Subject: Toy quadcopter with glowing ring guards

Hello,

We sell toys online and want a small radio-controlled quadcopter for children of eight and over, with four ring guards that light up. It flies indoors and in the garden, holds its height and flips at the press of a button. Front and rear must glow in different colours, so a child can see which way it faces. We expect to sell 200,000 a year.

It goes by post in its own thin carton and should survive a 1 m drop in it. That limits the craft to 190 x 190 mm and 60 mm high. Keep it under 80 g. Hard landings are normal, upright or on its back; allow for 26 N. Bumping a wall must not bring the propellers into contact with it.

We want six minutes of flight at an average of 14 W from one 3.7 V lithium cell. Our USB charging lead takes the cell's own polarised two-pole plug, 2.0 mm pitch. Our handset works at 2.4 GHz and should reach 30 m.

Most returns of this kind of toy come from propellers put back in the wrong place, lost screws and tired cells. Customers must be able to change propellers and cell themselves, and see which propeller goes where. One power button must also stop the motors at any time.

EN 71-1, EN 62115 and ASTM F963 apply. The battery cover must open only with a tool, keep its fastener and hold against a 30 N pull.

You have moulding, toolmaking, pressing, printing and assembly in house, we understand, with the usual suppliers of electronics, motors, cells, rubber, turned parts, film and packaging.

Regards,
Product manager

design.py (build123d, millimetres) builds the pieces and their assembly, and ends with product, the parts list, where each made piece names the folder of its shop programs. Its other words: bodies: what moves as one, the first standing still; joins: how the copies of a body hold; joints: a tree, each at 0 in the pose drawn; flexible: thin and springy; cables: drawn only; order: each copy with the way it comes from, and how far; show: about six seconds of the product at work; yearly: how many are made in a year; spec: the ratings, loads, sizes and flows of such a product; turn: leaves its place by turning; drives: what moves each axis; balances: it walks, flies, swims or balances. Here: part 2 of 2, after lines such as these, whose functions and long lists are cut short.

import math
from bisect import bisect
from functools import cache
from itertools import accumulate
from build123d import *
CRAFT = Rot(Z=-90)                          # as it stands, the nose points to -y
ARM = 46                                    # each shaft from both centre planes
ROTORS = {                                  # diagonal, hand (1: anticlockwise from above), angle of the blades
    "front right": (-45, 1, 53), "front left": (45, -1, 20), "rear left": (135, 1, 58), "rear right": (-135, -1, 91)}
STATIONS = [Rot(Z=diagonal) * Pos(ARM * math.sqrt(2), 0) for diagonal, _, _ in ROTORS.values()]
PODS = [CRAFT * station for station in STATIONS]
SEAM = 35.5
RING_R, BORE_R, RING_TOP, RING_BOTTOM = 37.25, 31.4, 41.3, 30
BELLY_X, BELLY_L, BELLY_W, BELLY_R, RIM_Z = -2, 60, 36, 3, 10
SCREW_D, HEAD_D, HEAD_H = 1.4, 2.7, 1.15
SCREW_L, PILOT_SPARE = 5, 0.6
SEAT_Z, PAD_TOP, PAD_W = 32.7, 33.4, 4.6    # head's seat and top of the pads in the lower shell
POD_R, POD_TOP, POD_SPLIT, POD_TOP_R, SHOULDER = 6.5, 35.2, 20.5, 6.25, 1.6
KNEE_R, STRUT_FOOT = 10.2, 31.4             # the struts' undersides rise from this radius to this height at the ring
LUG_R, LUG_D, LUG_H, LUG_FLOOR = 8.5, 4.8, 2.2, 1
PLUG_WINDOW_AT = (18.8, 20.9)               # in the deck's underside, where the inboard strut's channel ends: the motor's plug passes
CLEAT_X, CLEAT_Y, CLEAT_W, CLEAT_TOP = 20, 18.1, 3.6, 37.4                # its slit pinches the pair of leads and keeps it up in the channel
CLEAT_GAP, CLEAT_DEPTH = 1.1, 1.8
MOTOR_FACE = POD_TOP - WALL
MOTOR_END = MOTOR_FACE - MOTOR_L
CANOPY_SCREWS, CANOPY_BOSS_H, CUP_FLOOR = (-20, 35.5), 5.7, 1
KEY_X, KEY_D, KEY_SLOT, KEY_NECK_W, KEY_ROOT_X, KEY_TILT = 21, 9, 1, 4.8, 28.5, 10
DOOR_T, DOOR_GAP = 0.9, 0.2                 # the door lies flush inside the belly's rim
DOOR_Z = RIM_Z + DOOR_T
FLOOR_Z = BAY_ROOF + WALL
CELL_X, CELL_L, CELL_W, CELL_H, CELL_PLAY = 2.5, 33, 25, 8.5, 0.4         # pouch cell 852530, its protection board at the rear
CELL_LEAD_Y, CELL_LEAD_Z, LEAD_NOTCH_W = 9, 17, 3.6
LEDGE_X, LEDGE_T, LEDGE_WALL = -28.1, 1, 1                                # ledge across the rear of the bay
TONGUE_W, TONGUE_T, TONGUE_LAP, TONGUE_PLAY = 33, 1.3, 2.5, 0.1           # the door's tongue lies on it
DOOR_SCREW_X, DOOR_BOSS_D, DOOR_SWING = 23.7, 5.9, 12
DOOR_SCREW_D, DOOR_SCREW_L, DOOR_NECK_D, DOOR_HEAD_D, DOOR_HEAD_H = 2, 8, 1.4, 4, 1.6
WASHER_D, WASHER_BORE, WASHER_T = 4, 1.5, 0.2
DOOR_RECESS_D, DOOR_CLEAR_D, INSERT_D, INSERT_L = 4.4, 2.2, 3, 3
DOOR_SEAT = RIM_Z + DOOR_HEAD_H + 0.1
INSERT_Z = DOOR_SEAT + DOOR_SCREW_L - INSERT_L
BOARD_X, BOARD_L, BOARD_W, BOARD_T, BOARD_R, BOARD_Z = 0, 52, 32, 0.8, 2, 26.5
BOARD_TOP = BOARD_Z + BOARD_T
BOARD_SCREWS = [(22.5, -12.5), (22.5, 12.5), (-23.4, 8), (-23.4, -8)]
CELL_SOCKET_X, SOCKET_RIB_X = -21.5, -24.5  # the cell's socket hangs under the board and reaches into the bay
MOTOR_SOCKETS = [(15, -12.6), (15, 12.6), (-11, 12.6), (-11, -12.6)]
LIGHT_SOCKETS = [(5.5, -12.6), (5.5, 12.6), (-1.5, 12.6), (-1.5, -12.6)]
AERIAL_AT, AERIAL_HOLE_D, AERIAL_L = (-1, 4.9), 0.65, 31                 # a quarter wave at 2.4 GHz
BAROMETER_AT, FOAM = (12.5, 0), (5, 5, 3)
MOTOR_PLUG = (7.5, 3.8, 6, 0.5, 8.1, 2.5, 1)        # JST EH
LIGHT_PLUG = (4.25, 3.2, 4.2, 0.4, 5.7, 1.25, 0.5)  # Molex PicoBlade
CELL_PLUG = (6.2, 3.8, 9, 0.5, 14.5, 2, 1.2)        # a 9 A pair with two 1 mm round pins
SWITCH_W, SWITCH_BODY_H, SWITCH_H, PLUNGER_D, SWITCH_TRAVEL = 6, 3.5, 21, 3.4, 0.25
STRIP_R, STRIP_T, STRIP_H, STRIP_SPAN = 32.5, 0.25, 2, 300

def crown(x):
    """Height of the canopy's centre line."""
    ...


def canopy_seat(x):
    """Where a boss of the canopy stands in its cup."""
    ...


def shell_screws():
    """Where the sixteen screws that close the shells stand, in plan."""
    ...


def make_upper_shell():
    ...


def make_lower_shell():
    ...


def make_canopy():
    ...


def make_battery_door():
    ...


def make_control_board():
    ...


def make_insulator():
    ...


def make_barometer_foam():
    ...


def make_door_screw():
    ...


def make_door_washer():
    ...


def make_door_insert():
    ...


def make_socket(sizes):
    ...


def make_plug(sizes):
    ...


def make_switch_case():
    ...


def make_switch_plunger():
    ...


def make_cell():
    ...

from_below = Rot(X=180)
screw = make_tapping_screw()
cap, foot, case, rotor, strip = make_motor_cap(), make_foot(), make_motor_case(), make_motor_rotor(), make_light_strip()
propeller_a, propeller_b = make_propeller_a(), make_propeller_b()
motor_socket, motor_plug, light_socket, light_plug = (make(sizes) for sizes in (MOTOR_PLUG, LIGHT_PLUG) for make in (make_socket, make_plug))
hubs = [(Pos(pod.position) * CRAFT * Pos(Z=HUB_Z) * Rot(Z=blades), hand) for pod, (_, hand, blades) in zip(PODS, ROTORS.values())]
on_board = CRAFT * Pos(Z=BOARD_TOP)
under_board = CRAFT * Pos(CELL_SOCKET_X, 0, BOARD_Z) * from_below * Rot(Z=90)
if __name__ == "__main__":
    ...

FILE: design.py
    assembly = Compound(children=[
        CRAFT * make_lower_shell(),  # Lower shell-1
        CRAFT * make_upper_shell(),  # Upper shell-1
        CRAFT * make_canopy(),  # Canopy-1
        CRAFT * make_battery_door(),  # Battery door-1
        *[pod * cap for pod in PODS],  # Motor cap
        *[pod * foot for pod in PODS],  # Foot
        *[pod * Pos(Z=MOTOR_FACE) * case for pod in PODS],  # Motor case
        *[pod * Pos(Z=MOTOR_FACE) * rotor for pod in PODS],  # Motor rotor
        *[place * propeller_a for place, hand in hubs if hand < 0],  # Propeller A
        *[place * propeller_b for place, hand in hubs if hand > 0],  # Propeller B
        *[pod * Pos(Z=PAD_TOP) * strip for pod in PODS[:2]],  # Blue light strip
        *[pod * Pos(Z=PAD_TOP) * strip for pod in PODS[2:]],  # Green light strip
        CRAFT * Pos(Z=BOARD_Z) * make_control_board(),  # Control board-1
        on_board * Pos(*BAROMETER_AT) * make_barometer_foam(),  # Barometer foam-1
        on_board * Pos(KEY_X, 0) * make_switch_case(),  # Switch case-1
        on_board * Pos(KEY_X, 0) * make_switch_plunger(),  # Switch plunger-1
        *[on_board * Pos(*p) * motor_socket for p in MOTOR_SOCKETS],  # Motor socket
        *[on_board * Pos(*p) * motor_plug for p in MOTOR_SOCKETS],  # Motor plug
        *[on_board * Pos(*p) * light_socket for p in LIGHT_SOCKETS],  # Light socket
        *[on_board * Pos(*p) * light_plug for p in LIGHT_SOCKETS],  # Light plug
        CRAFT * Pos(CELL_X, 0, DOOR_Z) * make_cell(),  # Cell-1
        CRAFT * Pos(CELL_X, 0, DOOR_Z + CELL_H) * make_insulator(),  # Insulator-1
        under_board * make_socket(CELL_PLUG),  # Cell socket-1
        under_board * make_plug(CELL_PLUG),  # Cell plug-1
        *[CRAFT * Pos(p.X, p.Y, SEAT_Z) * from_below * screw for p in shell_screws()],  # Shell screw
        *[pod * Pos(LUG_R, 0, POD_SPLIT - LUG_FLOOR) * from_below * screw for pod in PODS],  # Cap screw
        *[on_board * Pos(*p) * screw for p in BOARD_SCREWS],  # Board screw
        *[CRAFT * Pos(x, 0, canopy_seat(x) - CUP_FLOOR) * from_below * screw for x in CANOPY_SCREWS],  # Canopy screw
        CRAFT * Pos(DOOR_SCREW_X, 0, DOOR_SEAT) * from_below * make_door_screw(),  # Door screw-1
        CRAFT * Pos(DOOR_SCREW_X, 0, DOOR_SEAT + DOOR_T) * make_door_washer(),  # Door washer-1
        CRAFT * Pos(DOOR_SCREW_X, 0, INSERT_Z + INSERT_L) * make_door_insert(),  # Door insert-1
    ])


def copies(piece, count=4):
    return [f"{piece}-{k + 1}" for k in range(count)]


def at(place, *point):
    return list((place * Pos(*point)).position)


def way(place, *direction):
    return list((Vector(*at(place, *direction)) - place.position).normalized())


def wire(d, colour, *spots):
    """A lead through spots of (frame of reference, point, direction)."""
    return {"d": d, "finish": f"{colour} plastic", "through": [["frame", at(place, *point), way(place, *direction)] for place, point, direction in spots]}


UP, DOWN = (0, 0, 1), (0, 0, -1)


def quarter(k):
    """The signs of x and y at a rotor."""
    return [math.copysign(1, v) for v in tuple(STATIONS[k].position)[:2]]


def motor_lead(k, pole, colour):
    """From the motor's end, up the cap's duct and the inboard strut, through its cleat and down into its plug."""
    (sx, sy), (px, py), top = quarter(k), MOTOR_SOCKETS[k], BOARD_TOP + MOTOR_PLUG[4]
    s, y, pin_x = PODS[k], -0.35 * pole * sy, px + pole * MOTOR_PLUG[5] / 2
    return wire(0.6, colour, (s, (-1.8, y, MOTOR_END), DOWN), (s, (-4.6, y, MOTOR_END - 3.4), (-1, 0, 0)), (s, (-7.4, y, MOTOR_END), UP),
                (s, (-7.4, y, POD_SPLIT), UP), (s, (-KNEE_R - 0.5, y, POD_SPLIT + 4), (-1, 0, 0.5)), (s, (-BORE_R, y, SEAM - 1.5), (-1, 0, 0.4)),
                (CRAFT, (sx * CLEAT_X + pole * CLEAT_GAP / 4, sy * CLEAT_Y, CLEAT_TOP - CLEAT_DEPTH / 2), (0, -sy, 0.3)),
                (CRAFT, (pin_x + sx * 1.5, py + sy * (1.5 - 0.3 * pole * sx), top + 3), (-sx, -sy * 0.6, -0.2)), (CRAFT, (pin_x, py, top), DOWN))


def light_lead(k, pole, colour):
    """From the end of the strip that is nearer the hull, inboard of the motor's plug and down into its own."""
    (sx, sy), (px, py), beside = quarter(k), LIGHT_SOCKETS[k], MOTOR_SOCKETS[k][0]
    end, height = PODS[k] * Rot(Z=-sx * sy * (STRIP_SPAN / 2 - 1)), PAD_TOP + STRIP_H / 2 + 0.4 * pole
    return wire(0.5, colour, (end, (STRIP_R + STRIP_T, 0, height), (1, 0, 0)),
                (CRAFT, (beside + sx * 8, py * 0.65, height + 1.5), (-sx, 0, 0)), (CRAFT, (beside - sx * 3, py * 0.65, height + 2), (-sx, 0, 0)),
                (CRAFT, (px + pole * LIGHT_PLUG[5] / 2, py, BOARD_TOP + LIGHT_PLUG[4]), DOWN))


def cell_lead(pole, colour):
    """From the cell's protection board, through the notch in its pocket, and in a loop behind the socket to the side of its plug: slack for the plug's 6 mm stroke."""
    y, pin_y, face = CELL_LEAD_Y + 0.7 * pole, -pole * CELL_PLUG[5] / 2, CELL_SOCKET_X - CELL_PLUG[1] / 2 + CELL_PLUG[3]
    low, bend = BOARD_Z - CELL_PLUG[4] + 2, (y - pin_y) / 2
    return wire(1.2, colour, (CRAFT, (CELL_X - CELL_L / 2, y, CELL_LEAD_Z), (-1, 0, 0)), (CRAFT, (face, y, CELL_LEAD_Z), (-1, 0, 0)),
                (CRAFT, (face - bend, pin_y + bend, (low + CELL_LEAD_Z) / 2), (0, -1, -0.3)), (CRAFT, (face, pin_y, low), (1, 0, 0)))


def plug_way(k):
    """A motor's plug, backward from its socket: up, over the cleat, and down through its window."""
    (sx, sy), (px, py) = quarter(k), MOTOR_SOCKETS[k]
    return [[0, 0, 10], at(CRAFT, sx * PLUG_WINDOW_AT[0] - px, sy * PLUG_WINDOW_AT[1] - py, 0), [0, 0, -24]]


WHITE, MOTOR = "#f1eff4 plastic", "coreless brushed motor 0720, 3.7 V 2 A, 12500 rpm per volt, 0.79 ohm, 1 mm shaft"
SWITCH = f"tactile switch {SWITCH_W} x {SWITCH_W} x {SWITCH_H}, 2.5 N, 50 mA"
NAMES = list(ROTORS)
PROPELLERS = ["Propeller B-1", "Propeller A-1", "Propeller B-2", "Propeller A-2"]
STRIPS = copies("Blue light strip", 2) + copies("Green light strip", 2)
TAPPING = {"bought": f"TAPPING {SCREW_D}x{SCREW_L}"}

product = {
    "name": "Toy quadcopter with ring guards",
    "yearly": 200000,
    "pieces": {
        "Lower shell": {"folder": "lower_shell", "material": "PP", "finish": WHITE},
        "Upper shell": {"folder": "upper_shell", "material": "PP", "finish": WHITE},
        "Canopy": {"folder": "canopy", "material": "PP", "finish": "black plastic"},
        "Battery door": {"folder": "battery_door", "material": "PP", "finish": WHITE},
        "Motor cap": {"folder": "motor_cap", "material": "PP", "finish": WHITE},
        "Foot": {"folder": "foot", "material": "silicone", "finish": "black rubber"},
        "Propeller A": {"folder": "propeller_a", "material": "PP", "finish": "#f07a1c plastic"},
        "Propeller B": {"folder": "propeller_b", "material": "PP", "finish": "black plastic"},
        "Control board": {"folder": "control_board", "material": "FR4", "finish": "green plastic"},
        "Insulator": {"folder": "insulator", "material": "PET", "finish": "clear"},
        "Barometer foam": {"folder": "barometer_foam", "material": "foam", "finish": "dark grey foam"},
        "Motor case": {"bought": MOTOR, "material": "steel", "finish": "nickel", "grams": 2.5},
        "Motor rotor": {"bought": MOTOR, "material": "steel", "finish": "copper", "grams": 0.6},
        "Blue light strip": {"bought": "flexible LED strip, 6 blue LEDs with resistors, 3.7 V 60 mA", "finish": "#8fa0ff plastic", "flexible": True, "grams": 0.3},
        "Green light strip": {"bought": "flexible LED strip, 6 green LEDs with resistors, 3.7 V 60 mA", "finish": "#7dffb0 plastic", "flexible": True, "grams": 0.3},
        "Switch case": {"bought": SWITCH, "material": "PA6", "finish": "black plastic", "grams": 0.25},
        "Switch plunger": {"bought": SWITCH, "material": "PA6", "finish": "black plastic", "grams": 0.2},
        "Motor socket": {"bought": "JST EH header B2B-EH-A, 2 poles, 3 A", "material": "PA6", "finish": "white plastic", "grams": 0.13},
        "Motor plug": {"bought": "JST EH plug EHR-2, 2 poles, 3 A", "material": "PA6", "finish": "white plastic", "grams": 0.09},
        "Light socket": {"bought": "PicoBlade header 53047-0210, 2 poles, 1 A", "material": "PA6", "finish": "white plastic", "grams": 0.05},
        "Light plug": {"bought": "PicoBlade plug 51021-0200, 2 poles, 1 A", "material": "PA6", "finish": "white plastic", "grams": 0.03},
        "Cell": {"bought": "lithium-polymer pouch cell 852530, 3.7 V 450 mAh 25C, with protection circuit and thermistor", "finish": "aluminium", "grams": 11.5},
        "Cell socket": {"bought": "battery socket for the board, 2 poles at 2.0 mm, 9 A", "material": "PA6", "finish": "white plastic", "grams": 0.15},
        "Cell plug": {"bought": "battery lead plug, right-angled, 2 poles at 2.0 mm, 9 A", "material": "PA6", "finish": "white plastic", "grams": 0.12},
        "Shell screw": TAPPING, "Cap screw": TAPPING, "Board screw": TAPPING, "Canopy screw": TAPPING,
        "Door screw": {"bought": f"captive pan head screw M{DOOR_SCREW_D}x{DOOR_SCREW_L}, cross recess, {INSERT_L} mm of thread", "material": "steel", "finish": "zinc steel",
                       "threads": [{"male": True, "d": DOOR_SCREW_D, "pitch": 0.4, "from": [0, 0, INSERT_L - DOOR_SCREW_L], "to": [0, 0, -DOOR_SCREW_L]}]},
        "Door washer": {"bought": f"push-on retaining washer for M{DOOR_SCREW_D}, {WASHER_D} x {WASHER_T}", "material": "spring steel", "finish": "blackened steel", "flexible": True},
        "Door insert": {"bought": f"INSERT M{DOOR_SCREW_D}x{INSERT_L}"}},
    "bodies": {"frame": ["Lower shell-1"], "plunger": ["Switch plunger-1"],
               **{f"{name} rotor": [f"Motor rotor-{k + 1}", PROPELLERS[k]] for k, name in enumerate(NAMES)}},
    "joins": [*[[PROPELLERS[k], f"Motor rotor-{k + 1}", "press"] for k in range(4)],
              *[[case, "Lower shell-1", "press"] for case in copies("Motor case")],
              *[[f"Foot-{k}", f"Motor cap-{k}", "snap"] for k in range(1, 5)],
              *[[part, "Control board-1", "solder"] for part in ["Switch case-1", "Cell socket-1", *copies("Motor socket"), *copies("Light socket")]],
              *[[f"{kind} plug-{k}", f"{kind} socket-{k}", "press"] for kind in ("Motor", "Light") for k in range(1, 5)],
              ["Cell plug-1", "Cell socket-1", "press"],
              ["Door insert-1", "Lower shell-1", "press"],          # pressed in hot
              ["Insulator-1", "Cell-1", "glue"],
              ["Barometer foam-1", "Control board-1", "glue"]],
    "joints": [*[{"name": name, "type": "hinge", "on": "frame", "moves": f"{name} rotor", "at": at(s, 0, 0, MOTOR_FACE), "axis": [0, 0, hand]}
                 for s, (name, (_, hand, _)) in zip(PODS, ROTORS.items())],
               {"name": "switch", "type": "slide", "on": "frame", "moves": "plunger", "at": at(CRAFT, KEY_X, 0, BOARD_TOP + SWITCH_H), "axis": [0, 0, -1], "range": [0, SWITCH_TRAVEL]}],
    "drives": [{"joint": name, "by": [f"Motor case-{k + 1}", f"Motor rotor-{k + 1}"], "rated": 0.001, "peak": 0.0015, "speed": 26500 * 6} for k, name in enumerate(NAMES)],
    "balances": True,
    # Rails: the cell, 3.7 V, 3.4 A in hover and 7.7 A at most (it gives 11 A), by two 22 AWG leads and its 9 A plug to socket J9; 2.8 V, 40 mA, from regulator U1 for the chips.
    # Motors: 1.1 A each in hover and 1.85 A at full speed, from Q1 to Q4 (5.7 A) with diodes D1 to D4, by 3 A sockets J1 to J4 and a pair of 28 AWG leads up each inboard strut.
    #   Each comes with its plug on: the plug goes up through the window beside the belly, and the leads are laid into the strut's channel from below.
    #   A blocked motor would take 4.5 A. The controller reads each motor's current at its own shunt (R21 to R24, 30 milliohm, 1 ms filter) and holds it to 2.3 A.
    #   It stops all four when one has stood at that limit, or at 1.5 times what its duty should draw, for 0.1 s: the winding warms by 4 K at most.
    #   At 26,500 rpm each propeller takes 1.4 mN m and lifts 30 g. With 0.06 ohm in cell and plug, and 0.1 ohm in each transistor, shunt and pair of leads,
    #   the four lift 1.7 times the weight on a full cell (26,200 rpm), 1.5 times at half charge and 1.4 times at 3.7 V (24,000 rpm). It hovers at 20,000 rpm for six minutes.
    #   Red and blue leads mark the clockwise motors, white and black the anticlockwise ones; the two kinds are listed as one
    # Light strips: 60 mA each, from Q5, by sockets J5 to J8 and a pair of 32 AWG leads. Aerial: a 31 mm wire on J10.
    # Gyro U3 and barometer U4 are on the board, on the controller's I2C bus. There are no brakes and no encoders.
    # Power and stop key: SW1 carries under 0.1 mA, to the regulator's enable and, through Q6, to the controller's reset pin. Any press while it runs resets the controller,
    #   whatever its program does: its outputs let go, the pull-downs shut Q1 to Q4, and the regulator drops out as the key is released.
    "cables": [*[motor_lead(k, pole, colour) for k, (_, hand, _) in enumerate(ROTORS.values()) for pole, colour in zip((1, -1), ("red", "blue") if hand < 0 else ("white", "black"))],
               *[light_lead(k, pole, colour) for k in range(4) for pole, colour in ((1, "red"), (-1, "black"))],
               cell_lead(1, "red"), cell_lead(-1, "black"),
               wire(0.6, "white", (CRAFT, (*AERIAL_AT, BOARD_TOP), UP), (CRAFT, (AERIAL_AT[0] - 5, AERIAL_AT[1], BOARD_TOP + AERIAL_L / 2), (-1, 0, 0.3)),
                    (CRAFT, (AERIAL_AT[0] - AERIAL_L / 2 - 3, AERIAL_AT[1], BOARD_TOP + AERIAL_L / 2 + 1), (-1, 0, 0)))],
    "order": [
        {"put": ["Lower shell-1"]},
        {"put": ["Door insert-1"], "from": [0, 0, 1], "travel": 20},
        *[{"put": [f"Motor case-{k}", f"Motor rotor-{k}"], "from": [0, 0, -1], "travel": 25} for k in range(1, 5)],
        *[step for k in range(1, 5) for step in (
            {"group": f"leg {k}", "steps": [{"put": [f"Motor cap-{k}"]}, {"put": [f"Foot-{k}"], "from": [0, 0, -1], "travel": 5}]},
            {"put": [f"@leg {k}"], "from": [0, 0, -1], "travel": 15})],
        {"put": copies("Cap screw"), "from": [0, 0, -1], "travel": 20},
        {"group": "controller", "steps": [
            {"put": ["Control board-1"]},
            {"put": copies("Motor socket") + copies("Light socket"), "from": [0, 0, 1], "travel": 6},
            {"put": ["Cell socket-1"], "from": [0, 0, -1], "travel": 6},
            {"put": ["Switch case-1", "Switch plunger-1"], "from": [0, 0, 1], "travel": 6},
            {"put": ["Barometer foam-1"], "from": [0, 0, 1], "travel": 10}]},
        {"put": ["@controller"], "from": [0, 0, 1], "travel": 22},
        {"put": copies("Board screw"), "from": [0, 0, 1], "travel": 20},
        {"put": STRIPS, "from": [0, 0, 1], "travel": 8},
        {"put": copies("Light plug"), "from": [0, 0, 1], "travel": 15},
        *[{"put": [plug], "path": plug_way(k)} for k, plug in enumerate(copies("Motor plug"))],
        {"group": "top", "steps": [
            {"put": ["Upper shell-1"]},
            {"put": ["Canopy-1"], "from": [0, 0, 1], "travel": 18},
            {"put": copies("Canopy screw", 2), "from": [0, 0, -1], "travel": 20}]},
        {"put": ["@top"], "from": [0, 0, 1], "travel": 15},
        {"put": copies("Shell screw", 16), "from": [0, 0, -1], "travel": 12},
        {"put": PROPELLERS, "from": [0, 0, 1], "travel": 10},
        {"group": "battery", "steps": [{"put": ["Cell-1"]}, {"put": ["Insulator-1"], "from": [0, 0, 1], "travel": 5}]},
        {"put": ["@battery"], "from": [0, 0, -1], "travel": 12},
        {"put": ["Cell plug-1"], "from": [0, 0, -1], "travel": 14},
        {"group": "door", "steps": [{"put": ["Battery door-1"]}, {"put": ["Door washer-1"], "from": [0, 0, 1], "travel": 6}]},
        {"put": ["@door"], "turn": {"at": at(CRAFT, LEDGE_X, 0, RIM_Z + LEDGE_T), "axis": way(CRAFT, 0, 1, 0), "angle": DOOR_SWING},
         "path": [at(CRAFT * Rot(Y=DOOR_SWING), TONGUE_LAP + 1, 0, 0), [0, 0, -8]]},
        {"put": ["Door screw-1"], "from": [0, 0, -1], "travel": 11}],     # driven through the washer, which stays on it from then on
    "show": [
        {"move": {"switch": SWITCH_TRAVEL}, "seconds": 0.4},
        {"move": {"switch": 0}, "light": True, "seconds": 0.4},
        {"move": dict.fromkeys(NAMES, 720), "seconds": 1.2},
        {"move": dict.fromkeys(NAMES, 2520), "seconds": 1.5, "steady": True},
        {"move": dict(zip(NAMES, (3600, 3600, 4320, 4320))), "seconds": 1.2, "steady": True},
        {"move": dict(zip(NAMES, (5400, 4680, 6120, 5400))), "seconds": 1.3, "steady": True}],      # yaw
    "spec": {"size": [2 * (ARM + RING_R), 2 * (ARM + RING_R), None], "volts": 3.7, "watts": 14, "run_hours": 0.1,
             "loads": [{"on": "Lower shell-1", "newtons": 26, "way": [0, 0, -1], "at": at(CRAFT, 0, 0, FLOOR_Z)},       # a hard landing, 40 times the weight
                       {"on": "Canopy-1", "newtons": 26, "way": [0, 0, -1], "at": at(CRAFT, 0, 0, crown(0))},           # the same on its back
                       {"on": "Battery door-1", "newtons": 30, "way": [0, 0, -1], "at": at(CRAFT, BELLY_X, 0, RIM_Z)}],  # the pull on a toy's battery cover
             "grams": 69}}
